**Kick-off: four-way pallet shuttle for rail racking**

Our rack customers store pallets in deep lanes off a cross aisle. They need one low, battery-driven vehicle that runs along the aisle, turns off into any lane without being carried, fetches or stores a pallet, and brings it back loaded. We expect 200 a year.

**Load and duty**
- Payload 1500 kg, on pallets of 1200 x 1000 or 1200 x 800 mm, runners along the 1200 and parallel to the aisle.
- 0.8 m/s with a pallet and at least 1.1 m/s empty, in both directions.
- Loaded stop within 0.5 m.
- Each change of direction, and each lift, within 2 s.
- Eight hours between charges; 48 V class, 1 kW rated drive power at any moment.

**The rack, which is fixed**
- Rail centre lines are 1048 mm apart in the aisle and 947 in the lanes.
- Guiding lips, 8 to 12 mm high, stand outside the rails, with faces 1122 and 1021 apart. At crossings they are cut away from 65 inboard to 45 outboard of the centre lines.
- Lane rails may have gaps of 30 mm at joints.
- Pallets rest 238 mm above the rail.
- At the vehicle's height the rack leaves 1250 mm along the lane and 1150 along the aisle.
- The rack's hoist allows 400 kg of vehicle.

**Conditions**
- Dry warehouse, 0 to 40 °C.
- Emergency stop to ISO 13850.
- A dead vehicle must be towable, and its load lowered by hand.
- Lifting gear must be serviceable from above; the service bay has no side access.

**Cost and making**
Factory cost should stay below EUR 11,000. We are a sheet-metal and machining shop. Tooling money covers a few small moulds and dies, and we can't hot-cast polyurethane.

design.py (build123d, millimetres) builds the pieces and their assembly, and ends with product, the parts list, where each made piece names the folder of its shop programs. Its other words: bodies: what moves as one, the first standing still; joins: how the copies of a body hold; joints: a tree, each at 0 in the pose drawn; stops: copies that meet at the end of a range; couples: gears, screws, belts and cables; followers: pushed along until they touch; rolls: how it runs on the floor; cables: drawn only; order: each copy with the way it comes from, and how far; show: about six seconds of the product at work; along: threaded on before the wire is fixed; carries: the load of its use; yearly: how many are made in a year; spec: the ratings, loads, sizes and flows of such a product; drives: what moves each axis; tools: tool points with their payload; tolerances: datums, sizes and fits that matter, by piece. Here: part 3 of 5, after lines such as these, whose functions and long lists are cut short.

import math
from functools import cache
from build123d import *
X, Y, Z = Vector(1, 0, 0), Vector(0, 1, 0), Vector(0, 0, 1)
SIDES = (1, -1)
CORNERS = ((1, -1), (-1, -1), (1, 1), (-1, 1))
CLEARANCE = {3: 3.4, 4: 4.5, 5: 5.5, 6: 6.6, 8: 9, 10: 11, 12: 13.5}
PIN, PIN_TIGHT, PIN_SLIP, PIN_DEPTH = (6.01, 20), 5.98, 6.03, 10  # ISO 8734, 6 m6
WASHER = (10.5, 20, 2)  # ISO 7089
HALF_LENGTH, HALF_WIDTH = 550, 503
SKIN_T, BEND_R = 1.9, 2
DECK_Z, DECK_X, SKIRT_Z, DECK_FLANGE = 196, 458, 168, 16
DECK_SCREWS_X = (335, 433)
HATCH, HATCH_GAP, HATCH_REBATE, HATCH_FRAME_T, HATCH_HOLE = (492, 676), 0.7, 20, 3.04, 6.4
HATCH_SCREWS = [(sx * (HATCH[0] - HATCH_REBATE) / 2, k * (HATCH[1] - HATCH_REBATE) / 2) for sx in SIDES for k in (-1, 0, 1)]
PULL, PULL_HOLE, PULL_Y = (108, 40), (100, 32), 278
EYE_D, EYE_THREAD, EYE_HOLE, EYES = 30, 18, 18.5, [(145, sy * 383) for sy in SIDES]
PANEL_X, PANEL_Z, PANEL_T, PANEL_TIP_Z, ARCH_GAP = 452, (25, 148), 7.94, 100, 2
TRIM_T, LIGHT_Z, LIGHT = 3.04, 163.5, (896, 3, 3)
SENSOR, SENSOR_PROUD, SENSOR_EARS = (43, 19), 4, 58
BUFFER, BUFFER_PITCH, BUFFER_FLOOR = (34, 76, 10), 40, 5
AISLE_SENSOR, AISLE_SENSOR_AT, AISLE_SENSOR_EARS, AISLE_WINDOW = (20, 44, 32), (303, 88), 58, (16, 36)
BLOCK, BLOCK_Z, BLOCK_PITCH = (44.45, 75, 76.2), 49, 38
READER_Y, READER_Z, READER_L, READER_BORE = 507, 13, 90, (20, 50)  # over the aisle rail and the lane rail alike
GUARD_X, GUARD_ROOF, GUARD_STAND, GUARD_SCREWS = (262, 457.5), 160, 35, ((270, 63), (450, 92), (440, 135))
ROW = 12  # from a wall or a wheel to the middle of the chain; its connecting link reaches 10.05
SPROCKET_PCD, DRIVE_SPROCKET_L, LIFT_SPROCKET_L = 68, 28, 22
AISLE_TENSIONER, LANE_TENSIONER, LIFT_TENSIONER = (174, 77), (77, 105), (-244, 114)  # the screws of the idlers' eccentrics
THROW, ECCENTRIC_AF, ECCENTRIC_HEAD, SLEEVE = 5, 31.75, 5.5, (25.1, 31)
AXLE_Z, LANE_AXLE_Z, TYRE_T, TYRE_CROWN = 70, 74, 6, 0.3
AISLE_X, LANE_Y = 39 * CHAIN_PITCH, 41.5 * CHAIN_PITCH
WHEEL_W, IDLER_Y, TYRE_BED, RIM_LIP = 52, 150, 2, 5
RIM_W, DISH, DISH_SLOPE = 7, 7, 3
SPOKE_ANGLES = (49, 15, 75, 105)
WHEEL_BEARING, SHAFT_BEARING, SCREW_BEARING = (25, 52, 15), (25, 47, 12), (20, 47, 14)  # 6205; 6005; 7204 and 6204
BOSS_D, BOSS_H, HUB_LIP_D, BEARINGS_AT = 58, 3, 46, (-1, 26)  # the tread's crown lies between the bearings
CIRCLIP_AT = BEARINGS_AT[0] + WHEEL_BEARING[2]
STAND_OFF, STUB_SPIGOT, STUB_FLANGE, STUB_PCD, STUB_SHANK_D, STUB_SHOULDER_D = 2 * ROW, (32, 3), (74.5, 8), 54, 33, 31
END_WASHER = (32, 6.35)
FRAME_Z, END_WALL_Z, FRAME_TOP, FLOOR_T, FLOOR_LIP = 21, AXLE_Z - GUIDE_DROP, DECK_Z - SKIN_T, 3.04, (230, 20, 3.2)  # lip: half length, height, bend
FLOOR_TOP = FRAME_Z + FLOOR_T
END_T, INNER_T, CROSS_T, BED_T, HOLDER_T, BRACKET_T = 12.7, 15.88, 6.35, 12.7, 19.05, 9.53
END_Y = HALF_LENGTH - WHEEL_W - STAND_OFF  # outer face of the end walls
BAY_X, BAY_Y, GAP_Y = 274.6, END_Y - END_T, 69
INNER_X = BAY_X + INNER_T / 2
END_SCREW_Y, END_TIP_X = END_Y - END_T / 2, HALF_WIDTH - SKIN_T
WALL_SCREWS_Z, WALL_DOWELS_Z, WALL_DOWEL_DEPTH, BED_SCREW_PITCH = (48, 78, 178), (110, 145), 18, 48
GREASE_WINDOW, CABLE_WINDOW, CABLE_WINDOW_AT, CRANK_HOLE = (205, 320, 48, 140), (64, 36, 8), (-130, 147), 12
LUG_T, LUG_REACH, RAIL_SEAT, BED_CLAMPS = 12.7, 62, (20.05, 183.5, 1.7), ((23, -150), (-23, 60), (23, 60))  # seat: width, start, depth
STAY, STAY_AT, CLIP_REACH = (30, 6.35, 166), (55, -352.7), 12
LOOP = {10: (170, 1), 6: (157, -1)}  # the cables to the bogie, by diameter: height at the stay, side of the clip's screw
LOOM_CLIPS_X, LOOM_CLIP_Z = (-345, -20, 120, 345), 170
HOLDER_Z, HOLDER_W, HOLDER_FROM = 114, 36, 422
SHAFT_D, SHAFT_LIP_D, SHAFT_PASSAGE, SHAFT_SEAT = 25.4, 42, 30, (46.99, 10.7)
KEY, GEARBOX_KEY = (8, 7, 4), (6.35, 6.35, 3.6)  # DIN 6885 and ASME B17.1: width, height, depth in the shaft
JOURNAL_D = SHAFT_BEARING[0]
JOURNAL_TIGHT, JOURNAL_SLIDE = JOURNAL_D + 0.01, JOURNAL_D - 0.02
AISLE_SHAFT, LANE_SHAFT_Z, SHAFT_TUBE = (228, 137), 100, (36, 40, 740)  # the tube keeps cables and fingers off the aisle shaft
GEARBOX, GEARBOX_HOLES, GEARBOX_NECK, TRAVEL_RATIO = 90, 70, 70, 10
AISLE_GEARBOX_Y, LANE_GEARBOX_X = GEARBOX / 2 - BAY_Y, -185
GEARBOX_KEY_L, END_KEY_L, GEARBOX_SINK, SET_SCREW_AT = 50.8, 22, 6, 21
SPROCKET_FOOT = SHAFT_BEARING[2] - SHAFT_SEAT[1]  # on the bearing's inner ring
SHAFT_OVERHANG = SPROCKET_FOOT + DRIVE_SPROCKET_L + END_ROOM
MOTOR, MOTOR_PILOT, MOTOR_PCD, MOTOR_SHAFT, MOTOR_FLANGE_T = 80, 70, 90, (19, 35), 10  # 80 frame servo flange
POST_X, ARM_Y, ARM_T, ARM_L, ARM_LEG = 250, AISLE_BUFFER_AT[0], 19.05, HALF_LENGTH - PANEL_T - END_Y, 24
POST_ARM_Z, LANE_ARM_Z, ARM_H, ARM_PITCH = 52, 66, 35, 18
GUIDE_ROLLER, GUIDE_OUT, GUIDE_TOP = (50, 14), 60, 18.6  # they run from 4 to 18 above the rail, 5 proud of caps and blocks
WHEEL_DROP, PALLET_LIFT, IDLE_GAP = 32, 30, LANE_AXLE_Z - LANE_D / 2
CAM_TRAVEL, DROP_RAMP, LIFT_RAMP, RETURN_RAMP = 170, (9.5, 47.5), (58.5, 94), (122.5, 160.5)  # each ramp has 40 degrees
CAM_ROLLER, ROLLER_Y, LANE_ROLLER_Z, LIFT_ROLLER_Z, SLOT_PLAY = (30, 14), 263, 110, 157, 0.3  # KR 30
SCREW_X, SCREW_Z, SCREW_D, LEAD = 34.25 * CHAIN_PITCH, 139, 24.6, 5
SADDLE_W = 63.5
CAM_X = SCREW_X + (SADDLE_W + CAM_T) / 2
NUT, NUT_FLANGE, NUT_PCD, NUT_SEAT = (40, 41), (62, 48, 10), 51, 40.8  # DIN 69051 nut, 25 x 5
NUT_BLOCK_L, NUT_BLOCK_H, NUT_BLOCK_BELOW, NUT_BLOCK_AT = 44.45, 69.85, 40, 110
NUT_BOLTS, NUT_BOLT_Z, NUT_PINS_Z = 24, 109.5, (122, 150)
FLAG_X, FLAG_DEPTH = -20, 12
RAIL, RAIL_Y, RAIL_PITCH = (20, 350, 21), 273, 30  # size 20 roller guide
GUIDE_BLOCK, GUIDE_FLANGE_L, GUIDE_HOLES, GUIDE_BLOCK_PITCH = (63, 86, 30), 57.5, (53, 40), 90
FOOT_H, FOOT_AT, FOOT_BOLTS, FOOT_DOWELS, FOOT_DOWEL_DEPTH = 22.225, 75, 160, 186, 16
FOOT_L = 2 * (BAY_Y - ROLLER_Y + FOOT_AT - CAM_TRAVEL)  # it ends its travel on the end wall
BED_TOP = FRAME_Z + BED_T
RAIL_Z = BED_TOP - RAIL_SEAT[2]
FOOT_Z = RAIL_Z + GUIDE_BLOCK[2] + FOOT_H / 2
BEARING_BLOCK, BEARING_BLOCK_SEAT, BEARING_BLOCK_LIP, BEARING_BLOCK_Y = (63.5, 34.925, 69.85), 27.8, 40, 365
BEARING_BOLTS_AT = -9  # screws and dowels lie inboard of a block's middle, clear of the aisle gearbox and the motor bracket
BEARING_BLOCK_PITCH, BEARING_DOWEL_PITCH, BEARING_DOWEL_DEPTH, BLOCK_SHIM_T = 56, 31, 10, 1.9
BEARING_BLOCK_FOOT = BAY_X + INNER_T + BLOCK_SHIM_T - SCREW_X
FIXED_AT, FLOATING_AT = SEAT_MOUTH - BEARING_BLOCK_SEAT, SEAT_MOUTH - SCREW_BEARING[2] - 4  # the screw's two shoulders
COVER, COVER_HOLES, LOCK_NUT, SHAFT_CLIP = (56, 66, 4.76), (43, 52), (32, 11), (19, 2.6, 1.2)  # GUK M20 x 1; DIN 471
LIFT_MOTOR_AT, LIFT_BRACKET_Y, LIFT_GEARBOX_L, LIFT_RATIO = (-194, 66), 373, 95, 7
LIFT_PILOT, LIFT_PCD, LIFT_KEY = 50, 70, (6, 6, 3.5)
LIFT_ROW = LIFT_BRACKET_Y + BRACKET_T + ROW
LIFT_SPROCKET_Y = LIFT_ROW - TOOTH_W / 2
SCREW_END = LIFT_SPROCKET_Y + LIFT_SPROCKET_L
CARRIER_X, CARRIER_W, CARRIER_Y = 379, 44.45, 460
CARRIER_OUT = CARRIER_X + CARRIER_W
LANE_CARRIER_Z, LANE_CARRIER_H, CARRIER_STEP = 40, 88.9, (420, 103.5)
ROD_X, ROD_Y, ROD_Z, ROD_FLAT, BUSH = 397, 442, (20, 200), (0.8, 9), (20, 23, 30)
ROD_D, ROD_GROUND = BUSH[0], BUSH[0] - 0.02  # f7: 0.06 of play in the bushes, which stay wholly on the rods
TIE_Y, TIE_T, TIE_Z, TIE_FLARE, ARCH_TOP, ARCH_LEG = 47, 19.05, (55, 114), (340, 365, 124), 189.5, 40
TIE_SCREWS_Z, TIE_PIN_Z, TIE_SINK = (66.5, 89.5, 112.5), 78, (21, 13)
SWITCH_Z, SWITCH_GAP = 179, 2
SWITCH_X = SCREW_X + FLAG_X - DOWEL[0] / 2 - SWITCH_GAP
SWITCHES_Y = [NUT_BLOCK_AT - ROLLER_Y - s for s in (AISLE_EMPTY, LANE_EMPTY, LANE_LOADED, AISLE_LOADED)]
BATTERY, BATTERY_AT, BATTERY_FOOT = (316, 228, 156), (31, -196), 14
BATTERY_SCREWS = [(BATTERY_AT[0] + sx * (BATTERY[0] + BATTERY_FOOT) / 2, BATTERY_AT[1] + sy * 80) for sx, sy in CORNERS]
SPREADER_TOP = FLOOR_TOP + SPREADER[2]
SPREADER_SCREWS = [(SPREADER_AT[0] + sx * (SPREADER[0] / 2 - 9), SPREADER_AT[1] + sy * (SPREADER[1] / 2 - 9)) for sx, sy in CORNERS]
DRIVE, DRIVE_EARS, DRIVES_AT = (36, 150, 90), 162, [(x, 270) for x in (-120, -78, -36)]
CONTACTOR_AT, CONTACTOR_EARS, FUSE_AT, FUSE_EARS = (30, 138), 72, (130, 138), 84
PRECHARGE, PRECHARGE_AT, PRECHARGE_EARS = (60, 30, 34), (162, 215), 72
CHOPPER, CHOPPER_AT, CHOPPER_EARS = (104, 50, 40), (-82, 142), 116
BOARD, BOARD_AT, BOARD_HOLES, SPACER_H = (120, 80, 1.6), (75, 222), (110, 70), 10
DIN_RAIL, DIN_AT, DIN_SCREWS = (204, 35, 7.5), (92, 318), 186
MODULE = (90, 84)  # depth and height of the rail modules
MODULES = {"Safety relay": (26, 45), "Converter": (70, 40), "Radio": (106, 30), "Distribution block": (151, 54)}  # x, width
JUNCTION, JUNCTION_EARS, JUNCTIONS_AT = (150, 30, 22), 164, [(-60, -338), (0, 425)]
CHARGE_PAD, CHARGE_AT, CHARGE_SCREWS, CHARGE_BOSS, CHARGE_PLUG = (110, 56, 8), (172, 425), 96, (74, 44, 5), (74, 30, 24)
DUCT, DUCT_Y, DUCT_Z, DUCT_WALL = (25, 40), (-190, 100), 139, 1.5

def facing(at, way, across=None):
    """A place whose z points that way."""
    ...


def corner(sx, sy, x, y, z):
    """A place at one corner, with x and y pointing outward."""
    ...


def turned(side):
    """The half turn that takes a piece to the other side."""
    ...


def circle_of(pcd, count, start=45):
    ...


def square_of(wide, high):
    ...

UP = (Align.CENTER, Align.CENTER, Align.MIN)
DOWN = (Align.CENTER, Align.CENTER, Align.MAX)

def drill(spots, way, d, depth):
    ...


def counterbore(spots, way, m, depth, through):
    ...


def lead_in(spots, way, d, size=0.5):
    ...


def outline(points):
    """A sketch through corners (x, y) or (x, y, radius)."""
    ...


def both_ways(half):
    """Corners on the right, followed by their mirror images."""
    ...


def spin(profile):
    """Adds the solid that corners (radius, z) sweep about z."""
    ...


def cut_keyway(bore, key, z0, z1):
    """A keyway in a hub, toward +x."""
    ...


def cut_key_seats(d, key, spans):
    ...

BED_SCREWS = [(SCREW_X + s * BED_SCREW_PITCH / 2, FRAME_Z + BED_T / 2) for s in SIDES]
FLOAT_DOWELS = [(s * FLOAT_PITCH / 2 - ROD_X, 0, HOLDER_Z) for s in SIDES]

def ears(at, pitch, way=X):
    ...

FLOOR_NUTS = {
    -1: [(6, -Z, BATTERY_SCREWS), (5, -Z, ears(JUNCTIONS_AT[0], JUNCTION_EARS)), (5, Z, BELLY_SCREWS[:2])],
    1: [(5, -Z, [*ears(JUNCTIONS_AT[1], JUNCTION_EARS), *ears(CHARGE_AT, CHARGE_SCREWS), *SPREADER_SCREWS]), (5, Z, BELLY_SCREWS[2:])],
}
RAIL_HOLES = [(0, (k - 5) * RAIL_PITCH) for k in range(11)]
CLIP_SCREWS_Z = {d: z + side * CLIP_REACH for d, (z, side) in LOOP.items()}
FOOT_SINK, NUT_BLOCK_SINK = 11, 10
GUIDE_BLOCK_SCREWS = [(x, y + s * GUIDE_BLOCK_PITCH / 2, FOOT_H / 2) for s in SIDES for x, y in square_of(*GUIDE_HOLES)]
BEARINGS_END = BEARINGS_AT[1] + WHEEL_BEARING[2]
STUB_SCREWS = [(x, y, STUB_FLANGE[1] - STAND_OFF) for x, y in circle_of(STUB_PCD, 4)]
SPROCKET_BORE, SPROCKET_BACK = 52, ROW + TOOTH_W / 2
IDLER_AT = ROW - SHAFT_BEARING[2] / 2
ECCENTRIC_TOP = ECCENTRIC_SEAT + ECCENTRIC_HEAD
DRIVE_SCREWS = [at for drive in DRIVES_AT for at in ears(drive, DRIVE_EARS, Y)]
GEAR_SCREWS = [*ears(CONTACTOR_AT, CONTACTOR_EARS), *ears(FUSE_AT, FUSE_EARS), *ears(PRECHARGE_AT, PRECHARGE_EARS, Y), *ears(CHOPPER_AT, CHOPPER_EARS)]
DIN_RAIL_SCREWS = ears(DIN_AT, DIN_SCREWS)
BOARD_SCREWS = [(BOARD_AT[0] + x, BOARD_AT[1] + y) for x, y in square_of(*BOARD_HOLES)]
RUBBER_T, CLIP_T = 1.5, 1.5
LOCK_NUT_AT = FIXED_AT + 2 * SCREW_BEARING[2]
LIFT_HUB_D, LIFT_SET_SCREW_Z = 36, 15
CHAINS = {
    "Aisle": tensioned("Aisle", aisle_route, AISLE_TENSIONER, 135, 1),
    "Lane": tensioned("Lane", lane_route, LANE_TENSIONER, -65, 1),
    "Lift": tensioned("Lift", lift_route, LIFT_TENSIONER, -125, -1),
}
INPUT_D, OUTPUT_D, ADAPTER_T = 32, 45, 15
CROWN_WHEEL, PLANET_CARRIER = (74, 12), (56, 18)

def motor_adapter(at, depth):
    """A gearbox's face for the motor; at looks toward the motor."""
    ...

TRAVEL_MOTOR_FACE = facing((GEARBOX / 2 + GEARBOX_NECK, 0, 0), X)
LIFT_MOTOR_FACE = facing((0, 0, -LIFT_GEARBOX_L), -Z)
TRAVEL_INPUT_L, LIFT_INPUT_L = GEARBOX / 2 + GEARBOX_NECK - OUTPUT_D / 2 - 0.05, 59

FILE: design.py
@cache
def make_hollow_output():
    with BuildPart() as sleeve:
        Cylinder(OUTPUT_D / 2, GEARBOX - 2)
        with Locations((0, 0, -INPUT_D / 2 - 0.03)):
            Cylinder(CROWN_WHEEL[0] / 2, CROWN_WHEEL[1], align=DOWN)
        Cylinder(SHAFT_D / 2 + 0.01, GEARBOX, mode=Mode.SUBTRACT)
        cut_keyway(SHAFT_D, GEARBOX_KEY, -GEARBOX / 2, GEARBOX / 2)
    return sleeve.part


@cache
def make_lift_gearbox():
    """Output toward +z, from its mounting face at z = 0."""
    with BuildPart() as gearbox:
        spin([(0, 3), (LIFT_PILOT / 2, 3), (LIFT_PILOT / 2, 0), (MOTOR / 2 - 0.5, 0, 1), (MOTOR / 2 - 0.5, 1 - LIFT_GEARBOX_L), (0, 1 - LIFT_GEARBOX_L)])
        motor_adapter(LIFT_MOTOR_FACE, LIFT_INPUT_L + 0.5)
        drill([(0, 0, 3)], -Z, SCREW_BEARING[0] + 0.04, LIFT_GEARBOX_L)
        drill([(0, 0, LIFT_INPUT_L - LIFT_GEARBOX_L)], Z, PLANET_CARRIER[0] + 1, PLANET_CARRIER[1] + 0.1)
        drill(circle_of(LIFT_PCD, 4), -Z, 6, 13)
    return gearbox.part


LIFT_OUTPUT_L = SCREW_END - LIFT_BRACKET_Y


@cache
def make_lift_output():
    with BuildPart() as shaft:
        r, carrier, back = SCREW_BEARING[0] / 2, PLANET_CARRIER[0] / 2, LIFT_INPUT_L - LIFT_GEARBOX_L + 0.05
        spin([(0, back), (carrier, back), (carrier, back + PLANET_CARRIER[1]), (r, back + PLANET_CARRIER[1]), (r, LIFT_OUTPUT_L), (0, LIFT_OUTPUT_L)])
        cut_key_seats(SCREW_BEARING[0], LIFT_KEY, [(LIFT_OUTPUT_L - LIFT_SPROCKET_L, LIFT_OUTPUT_L)])
    return shaft.part


@cache
def make_buffer():
    with BuildPart() as buffer:
        with BuildSketch():
            RectangleRounded(*BUFFER[:2], 4)
        extrude(amount=BUFFER[2])
        fillet(buffer.edges().group_by(Axis.Z)[-1], 2)
        counterbore([(0, s * BUFFER_PITCH / 2, BUFFER[2]) for s in SIDES], -Z, 6, BUFFER[2] - BUFFER_FLOOR, BUFFER[2])
    return buffer.part


AISLE_SENSOR_EAR_T, AISLE_SENSOR_PLUG = 10, (0, AISLE_SENSOR[1] / 2 + 2, -22)
AISLE_SENSOR_THREADS = [(0, s * AISLE_SENSOR_EARS / 2, 0) for s in SIDES]


@cache
def make_aisle_sensor():
    """Lies behind the housing's sheet at z = 0, and looks along the aisle through a window that stays below the outer face."""
    with BuildPart() as sensor:
        Box(*AISLE_SENSOR, align=DOWN)
        Box(AISLE_SENSOR[0], AISLE_SENSOR_EARS + 12, AISLE_SENSOR_EAR_T, align=DOWN)
        with BuildSketch():
            RectangleRounded(*AISLE_WINDOW, 2)
        extrude(amount=SKIN_T - 0.4)
        terminals([facing(AISLE_SENSOR_PLUG, -Y)], 9, 2)
        drill(AISLE_SENSOR_THREADS, -Z, 4, AISLE_SENSOR_EAR_T)
        lead_in(AISLE_SENSOR_THREADS, -Z, 4, 0.7)
    return sensor.part


@cache
def make_pull():
    """A recessed pull that snaps into the hatch."""
    with BuildPart() as pull:
        with BuildSketch():
            RectangleRounded(*PULL, 5)
        extrude(amount=1.2)
        with BuildSketch():
            RectangleRounded(PULL_HOLE[0] - 0.3, PULL_HOLE[1] - 0.3, 2.5)
        extrude(amount=-12)
        y = PULL_HOLE[1] / 2
        extrude(Plane.YZ * outline(both_ways([(y - 0.15, -6), (y + 0.45, -SKIN_T - 0.05)])), amount=15, both=True)
        with BuildSketch(Plane.XY.offset(1.2)):
            RectangleRounded(PULL_HOLE[0] - 4, PULL_HOLE[1] - 4, 2)
        extrude(amount=-11.5, mode=Mode.SUBTRACT)
    return pull.part


@cache
def make_status_light():
    with BuildPart() as light:
        Box(*LIGHT, align=(Align.CENTER, Align.MAX, Align.CENTER))
    return light.part


SENSOR_BACK = PANEL_T + 22


@cache
def make_side_sensor():
    """Its window stands proud of the panel's face at z = 0. The rescue socket, under its cap, has the same case."""
    with BuildPart() as sensor:
        with BuildSketch(Plane.XY.offset(SENSOR_PROUD)):
            RectangleRounded(*SENSOR, 2)
        extrude(amount=-SENSOR_PROUD - SENSOR_BACK)
        chamfer(sensor.edges().group_by(Axis.Z)[-1], 1)
        with BuildSketch(Plane.XY.offset(-PANEL_T)):
            SlotCenterToCenter(SENSOR_EARS, 9)
        extrude(amount=-3.5)
        drill([(s * SENSOR_EARS / 2, 0, -PANEL_T) for s in SIDES], -Z, CLEARANCE[3], 3.5)
    return sensor.part


BARREL_L, BUTTON_L, EYE_L = 42, 32, (8, 15)


@cache
def make_barrel_sensor():
    """M12 x 1. Its face is z = 0, and it looks toward -z."""
    with BuildPart() as sensor:
        spin([(0, 0), (6, 0), (6, BARREL_L - 8), (4.5, BARREL_L - 8), (4.5, BARREL_L), (0, BARREL_L)])
    return sensor.part


@cache
def make_rail_reader():
    """M18 x 1. Its face is z = 0, and it looks toward -z."""
    r = EYE_THREAD / 2
    with BuildPart() as reader:
        spin([(0, 0), (r, 0), (r, READER_L - 8), (6, READER_L - 8), (6, READER_L), (0, READER_L)])
    return reader.part


@cache
def make_pallet_sensor():
    r = EYE_THREAD / 2
    with BuildPart() as sensor:
        spin([(0, SKIN_T), (EYE_D / 2 - 0.5, SKIN_T), (EYE_D / 2 - 0.5, 0), (r, 0), (r, -EYE_L[0]), (r - 1, -EYE_L[0]), (r - 1, -EYE_L[1]), (0, -EYE_L[1])])
    return sensor.part


def panel_body(head):
    """M22 x 1 behind the panel at z = 0."""
    spin([(0, -BUTTON_L), (10, -BUTTON_L), (10, -15), (11, -15), (11, 0), (13, 0), (13, 2), *head])


@cache
def make_antenna():
    with BuildPart() as antenna:
        panel_body([(6, 3), (6, 9), (4.5, 9), (4.5, 16, 3), (0, 16)])
    return antenna.part


@cache
def make_stop_button():
    with BuildPart() as button:
        panel_body([(8, 2), (8, 4), (15, 4), (15, 9.5, 4), (0, 9.5)])
    return button.part


@cache
def make_hole_plug():
    """Closes the left housing's second hole."""
    with BuildPart() as plug:
        spin([(0, -15), (11, -15), (11, 0), (13, 0), (13, 2), (0, 2)])
    return plug.part


@cache
def make_key_switch():
    with BuildPart() as switch:
        panel_body([(8, 3), (8, 7), (0, 7)])
        extrude(Plane.YZ * outline(both_ways([(4, 7), (4, 11), (10, 12, 2), (10, 23, 4)])), amount=1, both=True)
    return switch.part


def eared_case(size, pitch, m, ear=4):
    """A case on z = 0, long in x, with a foot at each end."""
    Box(*size, align=UP)
    with BuildSketch() as feet:
        RectangleRounded(pitch + 10, min(size[1], 24), 3)
    extrude(feet.sketch, amount=ear)
    drill([(s * pitch / 2, 0, 0) for s in SIDES], Z, CLEARANCE[m], ear)


def terminals(spots, d, height):
    with Locations(*spots):
        Cylinder(d / 2, height, align=UP)


DRIVE_PLUGS, PLUG_H = {"motor": -60, "encoder": -36, "bus in": -12, "bus out": 12, "stop": 36, "supply": 60}, 10
RELEASE_PLUG = (24, 13, DRIVE[2])


@cache
def make_servo_drive():
    with BuildPart() as drive:
        eared_case((DRIVE[1], DRIVE[0], DRIVE[2]), DRIVE_EARS, 4)
        with Locations(*[(x, 0, DRIVE[2]) for x in DRIVE_PLUGS.values()]):
            Box(18, 16, PLUG_H, align=UP)
        terminals([RELEASE_PLUG], 8, PLUG_H)
        with Locations(*[(0, -DRIVE[0] / 2, z) for z in range(14, DRIVE[2] - 6, 10)]):
            Box(DRIVE[1], 12, 5, mode=Mode.SUBTRACT)
    return drive.part


CONTACTOR, FUSE, STUD_PITCH = (60, 48, 62), (72, 30, 30), 36
CONTACTOR_PLUGS = {"coil minus": -6, "coil plus": 6, "mirror": 18}


@cache
def make_contactor():
    with BuildPart() as contactor:
        eared_case(CONTACTOR, CONTACTOR_EARS, 4)
        terminals([(s * STUD_PITCH / 2, -8, CONTACTOR[2]) for s in SIDES], 14, PLUG_H)
        terminals([(x, 14, CONTACTOR[2]) for x in CONTACTOR_PLUGS.values()], 10, PLUG_H)
    return contactor.part


@cache
def make_fuse_holder():
    with BuildPart() as holder:
        eared_case(FUSE, FUSE_EARS, 4)
        terminals([(s * STUD_PITCH / 2, 0, FUSE[2]) for s in SIDES], 16, PLUG_H)
        terminals([(0, 8, FUSE[2])], 8, PLUG_H)
    return holder.part


PRECHARGE_PLUGS = {"in": -20, "out": 0, "control": 20}


@cache
def make_precharge_module():
    with BuildPart() as module:
        eared_case(PRECHARGE, PRECHARGE_EARS, 4)
        terminals([(x, 0, PRECHARGE[2]) for x in PRECHARGE_PLUGS.values()], 10, PLUG_H)
    return module.part


@cache
def make_brake_chopper():
    with BuildPart() as chopper:
        eared_case(CHOPPER, CHOPPER_EARS, 4)
        terminals([(0, 0, CHOPPER[2])], 14, PLUG_H)
    return chopper.part


@cache
def make_cable_duct():
    """Along y, with its lid on. Its back is x = 0."""
    with BuildPart() as duct:
        with BuildSketch(Plane.XZ), Locations((-DUCT[0] / 2, 0)):
            Rectangle(*DUCT)
            Rectangle(DUCT[0] - 2 * DUCT_WALL, DUCT[1] - 2 * DUCT_WALL, mode=Mode.SUBTRACT)
        extrude(amount=DUCT_Y[0] - DUCT_Y[1])
    return duct.part


JUNCTION_PORTS = [(k - 4.5) * 14.5 for k in range(10)]
TRUNK_PLUG = facing((JUNCTION_PORTS[-1], -JUNCTION[1] / 2, 14), -Y)


@cache
def make_junction_box():
    with BuildPart() as box:
        eared_case(JUNCTION, JUNCTION_EARS, 5)
        terminals([(x, 0, JUNCTION[2]) for x in JUNCTION_PORTS], 11, PLUG_H)
        terminals([TRUNK_PLUG], 14, 2)
    return box.part


BATTERY_POLES = {pole: facing((x, BATTERY[1] / 2, 128), Y) for pole, x in (("charge", 141), ("plus", 117), ("minus", 85), ("bus", 50))}


@cache
def make_battery():
    w, d, h = BATTERY
    with BuildPart() as battery:
        Box(*BATTERY, align=UP)
        fillet(battery.edges().filter_by(Axis.Z), 6)
        Box(w + 2 * BATTERY_FOOT, d - 40, 4, align=UP)
        drill([(x - BATTERY_AT[0], y - BATTERY_AT[1], 0) for x, y in BATTERY_SCREWS], Z, CLEARANCE[6], 4)
        with Locations(*[(sx * 105, 0, h) for sx in SIDES]):
            Box(44, 110, 30, mode=Mode.SUBTRACT)
        with Locations(*[(sx * 105, 0, h) for sx in SIDES]):
            Box(10, 110, 7, align=DOWN)
        terminals(BATTERY_POLES.values(), 18, 2)
    return battery.part


@cache
def make_charge_pad():
    """Two contact bars in an insulating block, which lies on the floor and reaches through it. The charger's sprung contacts rise to them."""
    with BuildPart() as pad:
        Box(*CHARGE_PAD, align=UP)
        with BuildSketch():
            RectangleRounded(*CHARGE_BOSS[:2], 4)
        extrude(amount=0.5 - CHARGE_BOSS[2])
        with Locations(*[(0, s * 12, 0) for s in SIDES]):
            Box(64, 14, CHARGE_BOSS[2], align=DOWN)
        Box(*CHARGE_PLUG, align=UP)
        drill([(s * CHARGE_SCREWS / 2, 0, 0) for s in SIDES], Z, CLEARANCE[5], CHARGE_PAD[2])
    return pad.part


@cache
def make_din_rail():
    """EN 60715, 35 x 7.5."""
    w, h = DIN_RAIL[1] / 2, DIN_RAIL[2]
    with BuildPart() as rail:
        section = outline(both_ways([(13.5, 0), (13.5, h - 1), (w, h - 1), (w, h), (12.5, h), (12.5, 1)]))
        extrude(Plane.YZ * section, amount=DIN_RAIL[0] / 2, both=True)
        drill([(s * DIN_SCREWS / 2, 0, 0) for s in SIDES], Z, CLEARANCE[4], 1)
    return rail.part


@cache
def make_rail_module(width):
    """Snaps on the mounting rail. z = 0 is the rail's underside."""
    w, h, (depth, high) = DIN_RAIL[1] / 2, DIN_RAIL[2], MODULE
    half = [(w + 0.05, h), (w + 0.05, h - 1.05), (w - 0.6, h - 1.05), (w + 0.5, 2), (depth / 2, 2), (depth / 2, high - 14), (depth / 2 - 16, high - 14), (depth / 2 - 16, high)]
    with BuildPart() as module:
        extrude(Plane.YZ * outline(both_ways(half)), amount=width / 2, both=True)
    return module.part


# Assembly: every copy gets its place, its body and its step in one call.
# Cap and countersunk screws from M8 up are class 10.9.
# Every screw and roller stud goes in with medium-strength thread locker, or with a nylon patch where service undoes it.

PLACES, BODIES, ORDER, JOINS, JOINTS, COUPLES, FOLLOWERS, STOPS = {}, {"frame": []}, [], [], [], [], [], []
OVERHEAD = 260


def xyz(v):
    return [round(c, 4) + 0.0 for c in Vector(v)]


def outward(at):
    return Plane(at).z_dir


def register(piece, body, at):
    PLACES.setdefault(piece, []).append(at)
    name = f"{piece}-{len(PLACES[piece])}"
    BODIES.setdefault(body, []).append(name)
    return name


def way_in(way, travel):
    """A direction, several straight moves, or nothing for the first piece."""
    if way is None:
        return {}
    if isinstance(way, str):
        return {"in_place": way}
    return {"path": [xyz(move) for move in way]} if isinstance(way, list) else {"from": xyz(way), "travel": travel}


def put(steps, piece, body, at, way=None, travel=OVERHEAD):
    name = register(piece, body, at)
    steps.append({"put": [name], **way_in(way, travel)})
    return name


def put_unit(steps, parts, at, way=None, travel=OVERHEAD):
    """The parts (piece, body) or (piece, body, place) of one bought unit."""
    names = [register(piece, body, place[0] if place else at) for piece, body, *place in parts]
    steps.append({"put": names, **way_in(way, travel)})
    return names


def fasten(steps, piece, body, places, travel=100):
    """Screws or nuts that all come from the way their z points, or along a path."""
    names = [register(piece, body, at) for at in places]
    steps.append({"put": names, **way_in(travel if isinstance(travel, list) else outward(places[0]), travel)})
    return names


def bring(steps, name, group, way, travel=OVERHEAD):
    steps += [{"group": name, "steps": group}, {"put": ["@" + name], **way_in(way, travel)}]


def join(kind, first, *others):
    JOINS.extend([first, other, kind] for other in others)


def hinge(name, on, at, axis):
    JOINTS.append({"name": name, "type": "hinge", "on": on, "moves": name, "at": xyz(at.position), "axis": xyz(axis)})


def slide(name, at, axis, travel):
    JOINTS.append({"name": name, "type": "slide", "on": "frame", "moves": name, "at": xyz(at), "axis": xyz(axis), "range": [0, travel]})


def couple(follows, drive, follower, driver, **how):
    COUPLES.append({"follows": follows, "drive": drive, "between": [follower, driver], **how})


def bearing(steps, kind, inner_body, outer_body, at, way):
    return put_unit(steps, [(f"{kind} bearing inner", inner_body), (f"{kind} bearing outer", outer_body)], at, way)


def roller(steps, kind, on, at):
    """A stud roller, screwed in along its z."""
    name = f"{kind.lower()} roller {len(PLACES.get(f'{kind} roller', [])) + 1}"
    hinge(name, on, at, outward(at))
    return put_unit(steps, [(f"{kind} roller stud", on), (f"{kind} roller", name)], at, outward(at), 60)[1]


def chain(name, body, plane, at):
    """The chain's plane lies parallel to the one given, through that point."""
    return put(ORDER, f"{name} chain", body, plane.offset(plane.z_dir.dot(Vector(at))).location, "opened")


def gearmotor(steps, kind, body, rotor, face, sockets, gear_input):
    """Clamps a motor into the gearbox whose motor face is given."""
    at = Plane(origin=face.position, z_dir=-outward(face), x_dir=sockets.cross(-outward(face))).location
    motor = put_unit(steps, [(f"{kind} motor", body), (f"{kind} rotor", rotor)], at, outward(face))
    fasten(steps, "Motor screw", body, [at * facing((x, y, -MOTOR_FLANGE_T), -Z) for x, y in circle_of(MOTOR_PCD, 4)], 220)
    join("clamp", gear_input, motor[1])
    hinge(rotor, body, face, outward(face))
    return motor, at


def travel_drive(name, body, at, keyway, sockets, way):
    """Gearbox and motor for one cross shaft."""
    group, face, shaft, rotor = [], at * TRAVEL_MOTOR_FACE, f"{name} shaft", f"{name} rotor"
    parts = [("Travel gearbox", body), ("Travel gearbox input", rotor, face), ("Travel gearbox output", shaft, facing(at.position, outward(at), keyway))]
    _, gear_input, output = put_unit(group, parts, at)
    motor, motor_at = gearmotor(group, "Travel", body, rotor, face, sockets, gear_input)
    bring(ORDER, f"{name} gearmotor", group, way)
    couple(rotor, shaft, gear_input, output, ratio=TRAVEL_RATIO, unit=True)
    return motor, motor_at


def fit_cross_shaft(name, body, at, gearbox):
    group, shaft = [], f"{name} shaft"
    put(group, shaft.capitalize(), shaft, at)
    put(group, "Gearbox key", shaft, at * Pos(SHAFT_D / 2 - GEARBOX_KEY[2], 0, gearbox), Plane(at).x_dir, 40)
    bring(ORDER, shaft, group, -outward(at), 1100)
    hinge(shaft, body, at, outward(at))


def fit_shaft_end(name, body, end):
    """Bearing and drive sprocket; end lies on the wall's outer face and looks outward."""
    shaft, out = f"{name} shaft", outward(end)
    inner, outer = bearing(ORDER, "Shaft", shaft, body, end * Pos(0, 0, -SHAFT_SEAT[1]), out)
    join("press", f"{shaft.capitalize()}-1", inner)
    put(ORDER, "End key", shaft, end * Pos(JOURNAL_D / 2 - KEY[2], 0, SHAFT_OVERHANG - END_KEY_L / 2 - 0.3), out)
    sprocket = put(ORDER, "Drive sprocket", shaft, end * Pos(0, 0, SPROCKET_FOOT), out)
    for way, tip in ((X, JOURNAL_D / 2 - KEY[2] + KEY[1]), (Y, JOURNAL_SLIDE / 2)):
        fasten(ORDER, "Drive set screw", shaft, [end * facing((tip + 10) * way + (SPROCKET_FOOT + SET_SCREW_AT) * Z, way)], 20)
    fit_end_washer(shaft, end * Pos(0, 0, SHAFT_OVERHANG))
    return sprocket, outer


def fit_end_washer(body, at):
    put(ORDER, "End washer", body, at, outward(at))
    fasten(ORDER, "End screw", body, [at * Pos(0, 0, END_WASHER[1])])


def fit_stub_axle(steps, kind, body, at):
    put(steps, "Stub axle", body, at, outward(at))
    fasten(steps, f"{kind} axle screw", body, [at * Pos(spot) for spot in STUB_SCREWS])


def fit_wheel(name, kind, on, at, axis, spoke=None):
    """A driven wheel has a sprocket, and a cap with its spokes at that angle."""
    group, out, sprocket = [], outward(at), None
    hub = put(group, f"{kind} hub", name, at)
    tread = put(group, f"{kind} tyre", name, at, "poured")  # the shop can't hot-cast polyurethane, and injects it round the hub
    join("overmould", tread, hub)
    join("press", hub, bearing(group, "Wheel", on, name, at * Pos(0, 0, BEARINGS_AT[0]), out)[1])
    join("snap", hub, put(group, "Circlip", name, at * Pos(0, 0, CIRCLIP_AT), out))
    put(group, "Wheel spacer", on, at * Pos(0, 0, CIRCLIP_AT), out)
    join("press", hub, bearing(group, "Wheel", on, name, at * Pos(0, 0, BEARINGS_AT[1]), out)[1])
    if spoke is not None:
        sprocket = put(group, "Wheel sprocket", name, at, -out)
        fasten(group, "Wheel sprocket screw", name, [at * facing((x, y, -SPROCKET_BACK), -Z) for x, y in circle_of(SPROCKET_PCD, 4)])
    bring(ORDER, name, group, out)
    fit_end_washer(on, at * Pos(0, 0, BEARINGS_END))
    if spoke is not None:
        join("press", hub, put(ORDER, f"{kind} cap", name, at * Pos(0, 0, WHEEL_W - DISH) * Rot(0, 0, spoke), out))
    hinge(name, on, at * Pos(0, 0, WHEEL_W / 2), axis)
    return {"name": name, "tyre": tread, "sprocket": sprocket}


def fit_tensioner(body, screw_at, centre, out, axis, screw_piece="Tensioner screw", way=None):
    """An idler on its eccentric. Both points lie on the wall's face."""
    group, name, at = [], f"tensioner {len(PLACES.get('Eccentric', [])) + 1}", facing(centre, out, Vector(centre) - screw_at)
    put(group, "Eccentric", body, at)
    _, sprocket = put_unit(group, [("Idler ring", body), ("Idler sprocket", name)], at * Pos(0, 0, IDLER_AT), -out)
    put(group, "Idler spacer", body, at, -out)
    bring(ORDER, name, group, way or out, 60)
    fasten(ORDER, screw_piece, body, [at * Pos(-THROW, 0, ECCENTRIC_TOP)], 42)
    hinge(name, body, at * Pos(0, 0, ROW), axis)
    return name, sprocket


def weld_nuts(steps, sheet, m, places):
    join("weld", sheet, *fasten(steps, f"M{m} weld nut", "frame", places, 200))


def across(out):
    """The x of a place that looks outward and keeps its y upright."""
    return Z.cross(out)


def upright(at, out):
    return facing(at, out, across(out))


CORNER_NAMES = ("front right", "front left", "rear right", "rear left")
FLOATING_CORNERS = ((-1, -1), (1, 1))

# 1. Frame
floors = [put(ORDER, "Battery floor", "frame", Pos(0, 0, FRAME_Z))]
cross_walls = [put(ORDER, "Cross wall", "frame", Pos(0, -GAP_Y - CROSS_T / 2, 0), Z)]
inner_walls = [put(ORDER, "Inner wall", "frame", Pos(sx * INNER_X, 0, 0), Z) for sx in SIDES]
cross_walls += [put(ORDER, "Cross wall", "frame", Pos(0, GAP_Y + CROSS_T / 2, 0), Z)]
floors += [put(ORDER, "Drive floor", "frame", Pos(0, 0, FRAME_Z), Z)]
for floor, cross_wall, sy in zip(floors, cross_walls, (-1, 1)):
    join("weld", floor, cross_wall, *inner_walls)
    join("weld", cross_wall, *inner_walls)
    for m, side, spots in FLOOR_NUTS[sy]:
        weld_nuts(ORDER, floor, m, [facing((x, y, FLOOR_TOP if side.Z > 0 else FRAME_Z), side) for x, y in spots])
lugs, end_walls = {}, {}
for sx, sy in CORNERS:
    bed = put(ORDER, "Rail bed", "frame", Pos(sx * SCREW_X, sy * RAIL_Y, BED_TOP) * turned(sy), Z)
    lugs[sx, sy] = put(ORDER, "Stop lug", "frame", Pos(sx * (BAY_X + INNER_T), sy * (ROLLER_Y - FOOT_AT - (FOOT_L + LUG_T) / 2), BED_TOP) * turned(sx), Z)
    join("weld", inner_walls[sx < 0], bed, lugs[sx, sy])
    join("weld", bed, lugs[sx, sy])
join("weld", put(ORDER, "Motor bracket", "frame", Pos(LIFT_MOTOR_AT[0], LIFT_BRACKET_Y, LIFT_MOTOR_AT[1]), Z), floors[1], inner_walls[1])
join("weld", put(ORDER, "Cable stay", "frame", Pos(*STAY_AT), Z), floors[0])
join("glue", inner_walls[0], put(ORDER, "Cable duct", "frame", Pos(BAY_X, DUCT_Y[0], DUCT_Z), -Y, 600))

WALLS = {sy: turned(-sy) * Pos(0, -END_Y, 0) for sy in (-1, 1)}
AISLE_WHEELS = {(sx, sy): upright((sx * AISLE_X, sy * (END_Y + STAND_OFF), AXLE_Z), sy * Y) for sx, sy in CORNERS}
for sy, wall in WALLS.items():
    group = []
    end_walls[sy] = put(group, "End wall", "frame", wall)
    join("snap", put(group, "Edge trim", "frame", wall * facing((CABLE_WINDOW_AT[0], END_T / 2, CABLE_WINDOW_AT[1]), Y), "opened"), end_walls[sy])
    for sx, inner_wall in zip(SIDES, inner_walls):
        if (sx, sy) in FLOATING_CORNERS:
            join("press", end_walls[sy], *fasten(group, "Long dowel", "frame", [wall * facing(at, Y) for at in FLOAT_DOWELS]))
            put(group, "Floating holder", "frame", Pos(sx * ROD_X, sy * ROD_Y, HOLDER_Z) * turned(sy), -sy * Y)
        else:
            join("weld", put(group, "Rod holder", "frame", corner(sx, sy, ROD_X, ROD_Y, HOLDER_Z), -sy * Y), end_walls[sy])
        x = sx * (HALF_WIDTH - BLOCK[0] / 2)
        put(group, "Corner block", "frame", Pos(x, sy * END_Y, BLOCK_Z) * turned(sy), sy * Y)
        fasten(group, "Block screw", "frame", [facing((x, sy * BAY_Y, BLOCK_Z + s * BLOCK_PITCH / 2), -sy * Y) for s in SIDES])
        fit_stub_axle(group, "Aisle", "frame", AISLE_WHEELS[sx, sy])
        join("press", inner_wall, *fasten(ORDER, "Dowel", "frame", [facing((sx * INNER_X, sy * (BAY_Y - WALL_DOWEL_DEPTH), z), sy * Y) for z in WALL_DOWELS_Z]))
    bring(ORDER, f"end wall {len(end_walls)}", group, sy * Y)
    fasten(ORDER, "Wall screw", "frame", [wall * facing((sx * INNER_X, 0, z), -Y) for sx in SIDES for z in WALL_SCREWS_Z])
    fasten(ORDER, "Bed screw", "frame", [wall * facing((sx * x, 0, z), -Y) for sx in SIDES for x, z in BED_SCREWS])

# 2. Cams and ball screws
CAM_JOINTS = dict(zip(CORNERS, ("cam travel", "front left cam", "rear right cam", "rear left cam")))
SCREW_JOINTS = {1: "right screw", -1: "left screw"}
CAM_PLACES = {(sx, sy): Pos(sx * CAM_X, sy * ROLLER_Y, 0) * turned(sy) for sx, sy in CORNERS}
cams, screw_sprockets = {}, {}


def fit_lift_sprocket(steps, body, at, way):
    put(steps, "Lift key", body, at * Pos(SCREW_BEARING[0] / 2 - LIFT_KEY[2], 0, LIFT_SPROCKET_L / 2), Z, 40)
    sprocket = put(steps, "Lift sprocket", body, at, way)
    fasten(steps, "Sprocket set screw", body, [at * facing((SCREW_BEARING[0] / 2 - LIFT_KEY[2] + LIFT_KEY[1] + 5, 0, LIFT_SET_SCREW_Z), X)])
    return sprocket


def fit_screw_bearings(steps, spindle, turning, sx):
    """The front end is fixed between a shoulder and a lock nut; the rear bearing floats in its block."""
    along = lambda y: facing((sx * SCREW_X, y, SCREW_Z), math.copysign(1, y) * Y)
    fixed = []
    put(fixed, "Bearing block", "frame", corner(sx, -1, SCREW_X, BEARING_BLOCK_Y, SCREW_Z))
    for k in range(2):
        join("press", spindle, bearing(fixed, "Thrust", turning, "frame", along(-FIXED_AT - k * SCREW_BEARING[2]), -Y)[0])
    put(fixed, "Bearing cover", "frame", along(-LOCK_NUT_AT), -Y)
    fasten(fixed, "Bearing cover screw", "frame", [along(-LOCK_NUT_AT) * Pos(x, y, COVER[2]) for x, y in square_of(*COVER_HOLES)])
    bring(steps, f"{turning} bearings", fixed, -Y)
    fasten(steps, "Lock nut", turning, [along(-LOCK_NUT_AT)])
    floating = []
    put(floating, "Bearing block", "frame", corner(sx, 1, SCREW_X, BEARING_BLOCK_Y, SCREW_Z))
    join("press", spindle, bearing(floating, "Floating", turning, "frame", along(FLOATING_AT), Y)[0])
    bring(steps, f"{turning} tail bearing", floating, Y)
    join("snap", spindle, put(steps, "Shaft clip", turning, along(FLOATING_AT + SCREW_BEARING[2]), Y))

for sx in SIDES:
    group, turning, axis = [], SCREW_JOINTS[sx], facing((sx * SCREW_X, 0, SCREW_Z), Y, Z)
    nuts = {sy: facing((sx * SCREW_X, sy * (ROLLER_Y - NUT_BLOCK_AT - NUT_BLOCK_L / 2), SCREW_Z), -sy * Y, -sy * X) for sy in SIDES}
    parts = [("Ball screw", turning), ("Right-hand nut", CAM_JOINTS[sx, -1], nuts[-1]), ("Left-hand nut", CAM_JOINTS[sx, 1], nuts[1])]
    spindle, *ball_nuts = put_unit(group, parts, axis)
    hinge(turning, "frame", axis, Y)
    for sy, nut in zip((-1, 1), ball_nuts):
        body, foot_y = CAM_JOINTS[sx, sy], sy * (ROLLER_Y - FOOT_AT)
        seat = Pos(sx * SCREW_X, sy * RAIL_Y, RAIL_Z)
        guide_blocks = [("Guide block", body, Pos(sx * SCREW_X, foot_y + s * GUIDE_BLOCK_PITCH / 2, RAIL_Z)) for s in SIDES]
        block, foot = Pos(sx * SCREW_X, sy * (ROLLER_Y - NUT_BLOCK_AT), SCREW_Z) * turned(sx), Pos(sx * SCREW_X, foot_y, FOOT_Z) * turned(sx)
        nut_block = put(group, "Nut block", body, block, sy * Y, 400)
        join("press", nut_block, *fasten(group, "Short dowel", body, [block * facing((SADDLE_W / 2 - PIN_DEPTH, 0, z - SCREW_Z), X) for z in NUT_PINS_Z]))
        if sx == sy == -1:  # the flag that the cam switches see
            join("press", nut_block, put(group, "Dowel", body, block * Pos(FLAG_X, 0, NUT_BLOCK_H - NUT_BLOCK_BELOW - FLAG_DEPTH), Z))
        fasten(group, "Nut screw", body, [nuts[sy] * Pos(x, y, NUT_FLANGE[2]) for x, y in circle_of(NUT_PCD, 4)], 40)
        cams[sx, sy] = put(group, "Cam", body, CAM_PLACES[sx, sy], sx * X)
        fasten(group, "Nut block screw", body, [block * facing((NUT_BLOCK_SINK - SADDLE_W / 2, s * NUT_BOLTS / 2, NUT_BOLT_Z - SCREW_Z), -X) for s in SIDES])
        pinned = []
        cam_foot = put(pinned, "Cam foot", body, foot)
        join("press", cam_foot, *fasten(pinned, "Dowel", body, [foot * facing((SADDLE_W / 2 - FOOT_DOWEL_DEPTH, s * FOOT_DOWELS / 2, 0), X) for s in SIDES]))
        put_unit(pinned, [("Profile rail", "frame"), *guide_blocks], seat, -Z)
        fasten(pinned, "Guide block screw", body, [foot * Pos(at) for at in GUIDE_BLOCK_SCREWS])
        bring(group, f"{body} foot", pinned, -sx * X)
        STOPS += [{"joint": body, "at": at, "between": [cam_foot, stop]} for at, stop in ((0, lugs[sx, sy]), (CAM_TRAVEL, end_walls[sy]))]
        fasten(group, "Cam foot screw", body, [foot * facing((FOOT_SINK - SADDLE_W / 2, s * FOOT_BOLTS / 2, 0), -X) for s in SIDES])
        slide(body, (sx * SCREW_X, foot_y, RAIL_Z + RAIL[2]), sy * Y, CAM_TRAVEL)
        if body == "cam travel":
            couple(turning, body, spindle, nut, ratio=360 / LEAD, unit=True)
        else:
            couple(body, turning, nut, spindle, ratio=LEAD / 360, unit=True)
    fit_screw_bearings(group, spindle, turning, sx)
    screw_sprockets[sx] = fit_lift_sprocket(group, turning, axis * Pos(0, 0, LIFT_SPROCKET_Y), Y)
    bring(ORDER, turning, group, Z)
    for sy in SIDES:
        fasten(ORDER, "Rail screw", "frame", [facing((sx * SCREW_X, sy * RAIL_Y + y, FRAME_Z), -Z) for _, y in RAIL_HOLES])
        block = corner(sx, sy, SCREW_X, BEARING_BLOCK_Y, SCREW_Z)
        put(ORDER, "Block shim", "frame", block * Pos(BEARING_BLOCK_FOOT, 0, 0), Z)
        dowels = [block * facing((BEARING_BLOCK_FOOT + BEARING_DOWEL_DEPTH, BEARING_BOLTS_AT, s * BEARING_DOWEL_PITCH / 2), -X) for s in SIDES]
        join("press", inner_walls[sx < 0], *fasten(ORDER, "Dowel", "frame", dowels, 40))
        fasten(ORDER, "Bearing block screw", "frame", [block * facing((BAY_X - SCREW_X, BEARING_BOLTS_AT, s * BEARING_BLOCK_PITCH / 2), -X) for s in SIDES], 40)

# 3. Aisle drive
AISLE_GEARBOX = facing((AISLE_SHAFT[0], AISLE_GEARBOX_Y, AISLE_SHAFT[1]), -Y, -X)
aisle_motor, AISLE_MOTOR = travel_drive("aisle", "frame", AISLE_GEARBOX, Z, Y, Z)
# These screws are tightened last, once the gearbox has found its place on the shaft
fasten(ORDER, "Aisle gearbox screw", "frame", [AISLE_GEARBOX * Pos(x, y, GEARBOX / 2 + END_T - GEARBOX_SINK) for x, y in square_of(GEARBOX_HOLES, GEARBOX_HOLES)])
join("glue", put(ORDER, "Shaft tube", "frame", AISLE_GEARBOX * facing((0, 0, -GEARBOX / 2 - 5), -Z), Y, 900), *cross_walls)
fit_cross_shaft("aisle", "frame", facing((AISLE_SHAFT[0], 0, AISLE_SHAFT[1]), Y, Z), AISLE_GEARBOX_Y)
aisle_sprockets = {}
for sy in (-1, 1):
    aisle_sprockets[sy], ring = fit_shaft_end("aisle", "frame", facing((AISLE_SHAFT[0], sy * END_Y, AISLE_SHAFT[1]), sy * Y, Z))
    join("press", end_walls[sy], ring)

# 4. Lift gearmotor, and the chain that turns both screws
group, LIFT_GEARBOX = [], facing((LIFT_MOTOR_AT[0], LIFT_BRACKET_Y, LIFT_MOTOR_AT[1]), Y, Z)
parts = [("Lift gearbox", "frame"), ("Lift gearbox input", "lift rotor", LIFT_GEARBOX * LIFT_MOTOR_FACE), ("Lift gearbox output", "lift pinion")]
_, lift_input, lift_output = put_unit(group, parts, LIFT_GEARBOX)
lift_motor, LIFT_MOTOR = gearmotor(group, "Lift", "frame", "lift rotor", LIFT_GEARBOX * LIFT_MOTOR_FACE, Z, lift_input)
bring(ORDER, "lift gearmotor", group, [-5 * Y, OVERHEAD * Z])
fasten(ORDER, "Lift gearbox screw", "frame", [LIFT_GEARBOX * Pos(x, y, BRACKET_T) for x, y in circle_of(LIFT_PCD, 4)], 50)
pinion = fit_lift_sprocket(ORDER, "lift pinion", LIFT_GEARBOX * Pos(0, 0, LIFT_SPROCKET_Y - LIFT_BRACKET_Y), [30 * Y, OVERHEAD * Z])
hinge("lift pinion", "frame", LIFT_GEARBOX, Y)
on_bracket = lambda x, z, *_: Vector(x, LIFT_BRACKET_Y + BRACKET_T, z)
idler, idler_sprocket = fit_tensioner("frame", on_bracket(*LIFT_TENSIONER), on_bracket(*CHAINS["Lift"][-1]), Y, Y, way=[20 * (X + Z), OVERHEAD * Z])
loop = chain("Lift", "frame", Plane.XZ, LIFT_ROW * Y)
couple("left screw", "right screw", screw_sprockets[-1], screw_sprockets[1], belt=loop)
couple("lift pinion", "left screw", pinion, screw_sprockets[-1], belt=loop)
couple(idler, "lift pinion", idler_sprocket, pinion, belt=loop, crossed=True)
couple("lift rotor", "lift pinion", lift_input, lift_output, ratio=-LIFT_RATIO, unit=True)

# 5. Bogie
BOGIE = "wheel change"
group = []
ties = [put(group, "Straight tie", BOGIE, Pos(0, TIE_Y + TIE_T / 2, 0))]
bracket = put(group, "Gearbox bracket", BOGIE, Pos(LANE_GEARBOX_X + GEARBOX / 2, 0, LANE_SHAFT_Z), -Y)
ties += [put(group, "Arched tie", BOGIE, Pos(0, -TIE_Y - TIE_T / 2, 0), -Y)]
join("weld", bracket, *ties)
for sx, sy in CORNERS:
    join("press", ties[sy < 0], put(group, "Short dowel", BOGIE, facing((sx * (CARRIER_X - PIN_DEPTH), sy * (TIE_Y + TIE_T / 2), TIE_PIN_Z), sx * X), sx * X))
bring(ORDER, "ties", group, -Z)
LANE_GEARBOX = facing((LANE_GEARBOX_X, 0, LANE_SHAFT_Z), X, -Y)
lane_motor, LANE_MOTOR = travel_drive("lane", BOGIE, LANE_GEARBOX, -Z, Z, [-125 * Y, OVERHEAD * Z])
fasten(ORDER, "Lane gearbox screw", BOGIE, [LANE_GEARBOX * Pos(x, y, GEARBOX / 2 + BRACKET_T) for x, y in square_of(GEARBOX_HOLES, GEARBOX_HOLES)])
fit_cross_shaft("lane", BOGIE, facing((0, 0, LANE_SHAFT_Z), X, -Z), LANE_GEARBOX_X)  # key down, to pass the notch
slide(BOGIE, (0, 0, LANE_AXLE_Z), -Z, WHEEL_DROP)

LANE_WHEELS, IDLERS = ([upright((sx * (CARRIER_OUT + STAND_OFF), sy * y, LANE_AXLE_Z), sx * X) for sx, sy in CORNERS] for y in (LANE_Y, IDLER_Y))
lane_sprockets, lane_rollers = {}, {}
for sx in SIDES:
    group, side = [], turned(sx)
    carrier = put(group, "Lane carrier", BOGIE, side * Pos(CARRIER_X, 0, 0))
    for sy in SIDES:
        join("press", carrier, put(group, "Guide bush", BOGIE, Pos(sx * ROD_X, sy * ROD_Y, CARRIER_STEP[1] - BUSH[2] - 1), Z))
        lane_rollers[sx, sy] = roller(group, "Cam", BOGIE, facing((sx * CARRIER_X, sy * ROLLER_Y, LANE_ROLLER_Z), -sx * X))
        arm = Pos(sx * CARRIER_OUT, sy * ARM_Y, 0) * side
        put(group, "Roller arm", BOGIE, arm, sx * X)
        fasten(group, "Arm screw", BOGIE, [arm * facing((10 - CARRIER_W, 0, LANE_ARM_Z + s * ARM_PITCH / 2), -X) for s in SIDES])
        roller(group, "Guide", BOGIE, arm * facing((GUIDE_OUT, 0, GUIDE_TOP + IDLE_GAP), -Z))
    for at in LANE_WHEELS + IDLERS:
        if at.position.X * sx > 0:
            fit_stub_axle(group, "Lane", BOGIE, at)
    bring(ORDER, f"lane carrier {len(lane_sprockets) + 1}", group, sx * X)
    seats = [facing((sx * (CARRIER_OUT - TIE_SINK[1]), sy * (TIE_Y + TIE_T / 2), z), sx * X) for sy in SIDES for z in TIE_SCREWS_Z]
    fasten(ORDER, "Tie washer", BOGIE, seats)
    fasten(ORDER, "Tie screw", BOGIE, [at * Pos(0, 0, WASHER[2]) for at in seats])
    lane_sprockets[sx], ring = fit_shaft_end("lane", BOGIE, facing((sx * CARRIER_OUT, 0, LANE_SHAFT_Z), sx * X, -Z))
    join("press", carrier, ring)
FOLLOWERS.append({"joint": BOGIE, "between": [lane_rollers[1, -1], cams[1, -1]], "pushed": True})

# 6. Guide rods, wheels and chains
for sx, sy in CORNERS:
    axis, flat = Vector(sx * ROD_X, sy * ROD_Y), sy * Y if (sx, sy) in FLOATING_CORNERS else sx * X
    put(ORDER, "Guide rod", "frame", facing(axis + ROD_Z[0] * Z, Z, flat), Z)
    fasten(ORDER, "Rod set screw", "frame", [facing(axis + HOLDER_Z * Z + (ROD_D / 2 - ROD_FLAT[0] + 8) * flat, flat)])

aisle_names = ["aisle travel", *[f"{name} aisle wheel" for name in CORNER_NAMES[1:]]]
lane_names = [f"{name} lane wheel" for name in CORNER_NAMES]
lane_names[2] = "lane travel"
aisle = {c: fit_wheel(name, "Aisle", "frame", AISLE_WHEELS[c], Y, spoke) for c, name, spoke in zip(CORNERS, aisle_names, SPOKE_ANGLES)}
lane = {c: fit_wheel(name, "Lane", BOGIE, at, -X, spoke) for c, name, at, spoke in zip(CORNERS, lane_names, LANE_WHEELS, SPOKE_ANGLES)}


def couple_side(shaft, sprocket, first, second, loop, **how):
    """One chain runs from the cross shaft round both driven wheels of a side."""
    if first["name"].endswith("travel"):
        couple(shaft, first["name"], sprocket, first["sprocket"], belt=loop, **how)
    else:
        couple(first["name"], shaft, first["sprocket"], sprocket, belt=loop, **how)
    couple(second["name"], first["name"], second["sprocket"], first["sprocket"], belt=loop)


for sy in (-1, 1):
    on_wall = lambda x, z, *_: Vector(x, sy * END_Y, z)
    idler, idler_sprocket = fit_tensioner("frame", on_wall(*AISLE_TENSIONER), on_wall(*CHAINS["Aisle"][-1]), sy * Y, Y)
    loop = chain("Aisle", "frame", Plane.XZ, sy * (END_Y + ROW) * Y)
    couple_side("aisle shaft", aisle_sprockets[sy], aisle[1, sy], aisle[-1, sy], loop)
    couple(idler, "aisle shaft", idler_sprocket, aisle_sprockets[sy], belt=loop, crossed=True)
for sx in SIDES:
    on_carrier = lambda sy, y, z, *_: Vector(sx * CARRIER_OUT, sy * y, z)
    idlers = [fit_tensioner(BOGIE, on_carrier(sy, *LANE_TENSIONER), on_carrier(sy, *CHAINS["Lane"][2]), sx * X, -X, "Lane tensioner screw") for sy in SIDES]
    loop = chain("Lane", BOGIE, Plane.YZ, sx * (CARRIER_OUT + ROW) * X)
    couple_side("lane shaft", lane_sprockets[sx], lane[sx, 1], lane[sx, -1], loop, crossed=True)
    for idler, idler_sprocket in idlers:
        couple(idler, "lane shaft", idler_sprocket, lane_sprockets[sx], belt=loop, crossed=True)
for name, at in zip(CORNER_NAMES, IDLERS):
    fit_wheel(f"{name} idler", "Lane", BOGIE, at, -X)
for sx, sy in CORNERS:
    group, post = [], Pos(sx * POST_X, sy * END_Y, 0) * Rot(0, 0, 90 * sy)
    put(group, "Panel post", "frame", post)
    roller(group, "Guide", "frame", post * facing((GUIDE_OUT, 0, GUIDE_TOP), -Z))
    bring(ORDER, f"post {len(PLACES['Panel post'])}", group, sy * Y)
    way = [-sy * (140 if (sx, sy) == (1, -1) else 35) * Y, -sx * 100 * X, OVERHEAD * Z]
    fasten(ORDER, "Post screw", "frame", [post * facing((-END_T, 0, POST_ARM_Z + s * ARM_PITCH / 2), -X) for s in SIDES], way)


# 7. Electrics
def fit_clip(steps, d, at):
    put(steps, "Large cable clip" if d == max(LOOP) else "Small cable clip", "frame", at, outward(at), 60)
    fasten(steps, "Clip screw", "frame", [at * Pos(0, 0, CLIP_T)])


group = []
put(group, "Heat spreader", "frame", Pos(0, 0, FLOOR_TOP))
DRIVE_PLACES = [Pos(x, y, SPREADER_TOP) * Rot(0, 0, 90) for x, y in DRIVES_AT]
fasten(group, "Servo drive", "frame", DRIVE_PLACES)
put(group, "Contactor", "frame", Pos(*CONTACTOR_AT, SPREADER_TOP), Z)
put(group, "Fuse holder", "frame", Pos(*FUSE_AT, SPREADER_TOP), Z)
PRECHARGE_PLACE = Pos(*PRECHARGE_AT, SPREADER_TOP) * Rot(0, 0, 90)
put(group, "Precharge module", "frame", PRECHARGE_PLACE, Z)
put(group, "Brake chopper", "frame", Pos(*CHOPPER_AT, SPREADER_TOP), Z)
din_rail = put(group, "Mounting rail", "frame", Pos(*DIN_AT, SPREADER_TOP), Z)
fasten(group, "Case screw", "frame", [Pos(x, y, SPREADER_TOP + 4) for x, y in DRIVE_SCREWS + GEAR_SCREWS], 130)
fasten(group, "Mounting rail screw", "frame", [Pos(x, y, SPREADER_TOP + 1) for x, y in DIN_RAIL_SCREWS])
for piece, (x, _) in MODULES.items():
    join("snap", put(group, piece, "frame", Pos(x, DIN_AT[1], SPREADER_TOP), Z), din_rail)
fasten(group, "Board spacer", "frame", [Pos(x, y, SPREADER_TOP) for x, y in BOARD_SCREWS])
put(group, "Controller board", "frame", Pos(*BOARD_AT, SPREADER_TOP + SPACER_H), Z)
fasten(group, "Board screw", "frame", [Pos(x, y, SPREADER_TOP + SPACER_H + BOARD[2]) for x, y in BOARD_SCREWS])
bring(ORDER, "control plate", group, Z)
fasten(ORDER, "Spreader screw", "frame", [Pos(x, y, SPREADER_TOP) for x, y in SPREADER_SCREWS], 200)
put(ORDER, "Junction box", "frame", Pos(*JUNCTIONS_AT[0], FLOOR_TOP), Z)
put(ORDER, "Junction box", "frame", Pos(*JUNCTIONS_AT[1], FLOOR_TOP), Z)
fasten(ORDER, "Junction screw", "frame", [Pos(x, y, FLOOR_TOP + 4) for at in JUNCTIONS_AT for x, y in ears(at, JUNCTION_EARS)], 200)
put(ORDER, "Charge pad", "frame", Pos(*CHARGE_AT, FLOOR_TOP), [22 * Z, 6 * Y - 30 * X, OVERHEAD * Z])
fasten(ORDER, "Charge pad screw", "frame", [Pos(x, y, FLOOR_TOP + CHARGE_PAD[2]) for x, y in ears(CHARGE_AT, CHARGE_SCREWS)], [40 * Z, -30 * X, OVERHEAD * Z])
for d, (_, side) in LOOP.items():
    fit_clip(ORDER, d, facing((*STAY_AT, CLIP_SCREWS_Z[d]), Y, side * X))
for wall in WALLS.values():
    for x in LOOM_CLIPS_X:
        at = wall * upright((x, 0, LOOM_CLIP_Z), -Y)
        fasten(ORDER, "Guard spacer", "frame", [at], 45)
        fit_clip(ORDER, 10, at * Pos(0, 0, GUARD_STAND))
SWITCHES = [facing((-SWITCH_X, y, SWITCH_Z), X) for y in SWITCHES_Y]
fasten(ORDER, "Cam switch", "frame", SWITCHES, 40)
fasten(ORDER, "Sensor nut", "frame", [at * Pos(0, 0, SWITCH_X - BAY_X) for at in SWITCHES], 45)
READERS = {sx: Pos(sx * (HALF_WIDTH - BLOCK[0] / 2), READER_Y, READER_Z) for sx in SIDES}
for piece, at in zip(("Tag reader", "Mark sensor"), READERS.values()):
    put(ORDER, piece, "frame", at, Z)
    fasten(ORDER, "M18 lock nut", "frame", [at * Pos(0, 0, BLOCK_Z + BLOCK[2] / 2 - READER_Z)])

# 8. Deck and lifting plates. For service the carriers stay in: raise them by motor, by key or by hand, take out the cone screws,
# lift off both plates and undo the deck's eight screws. Cams, rollers, lift chain and drives then lie open.
group = []
deck, hatch_frame = put(group, "Deck", "frame", Pos(0, 0, DECK_Z)), put(group, "Hatch frame", "frame", Pos(0, 0, FRAME_TOP), -Z)
join("weld", deck, hatch_frame)  # spot welds
weld_nuts(group, hatch_frame, 4, [facing((x, y, FRAME_TOP - HATCH_FRAME_T), -Z) for x, y in HATCH_SCREWS])
fasten(group, "Pallet sensor", "frame", [Pos(x, y, FRAME_TOP) for x, y in EYES])
fasten(group, "M18 lock nut", "frame", [facing((x, y, FRAME_TOP - HATCH_FRAME_T), -Z) for x, y in EYES])
bring(ORDER, "deck", group, Z)
fasten(ORDER, "Cover screw", "frame", [Pos(sx * x, sy * END_SCREW_Y, DECK_Z) for sx, sy in CORNERS for x in DECK_SCREWS_X])
LIFTS = {1: "right pallet lift", -1: "left pallet lift"}
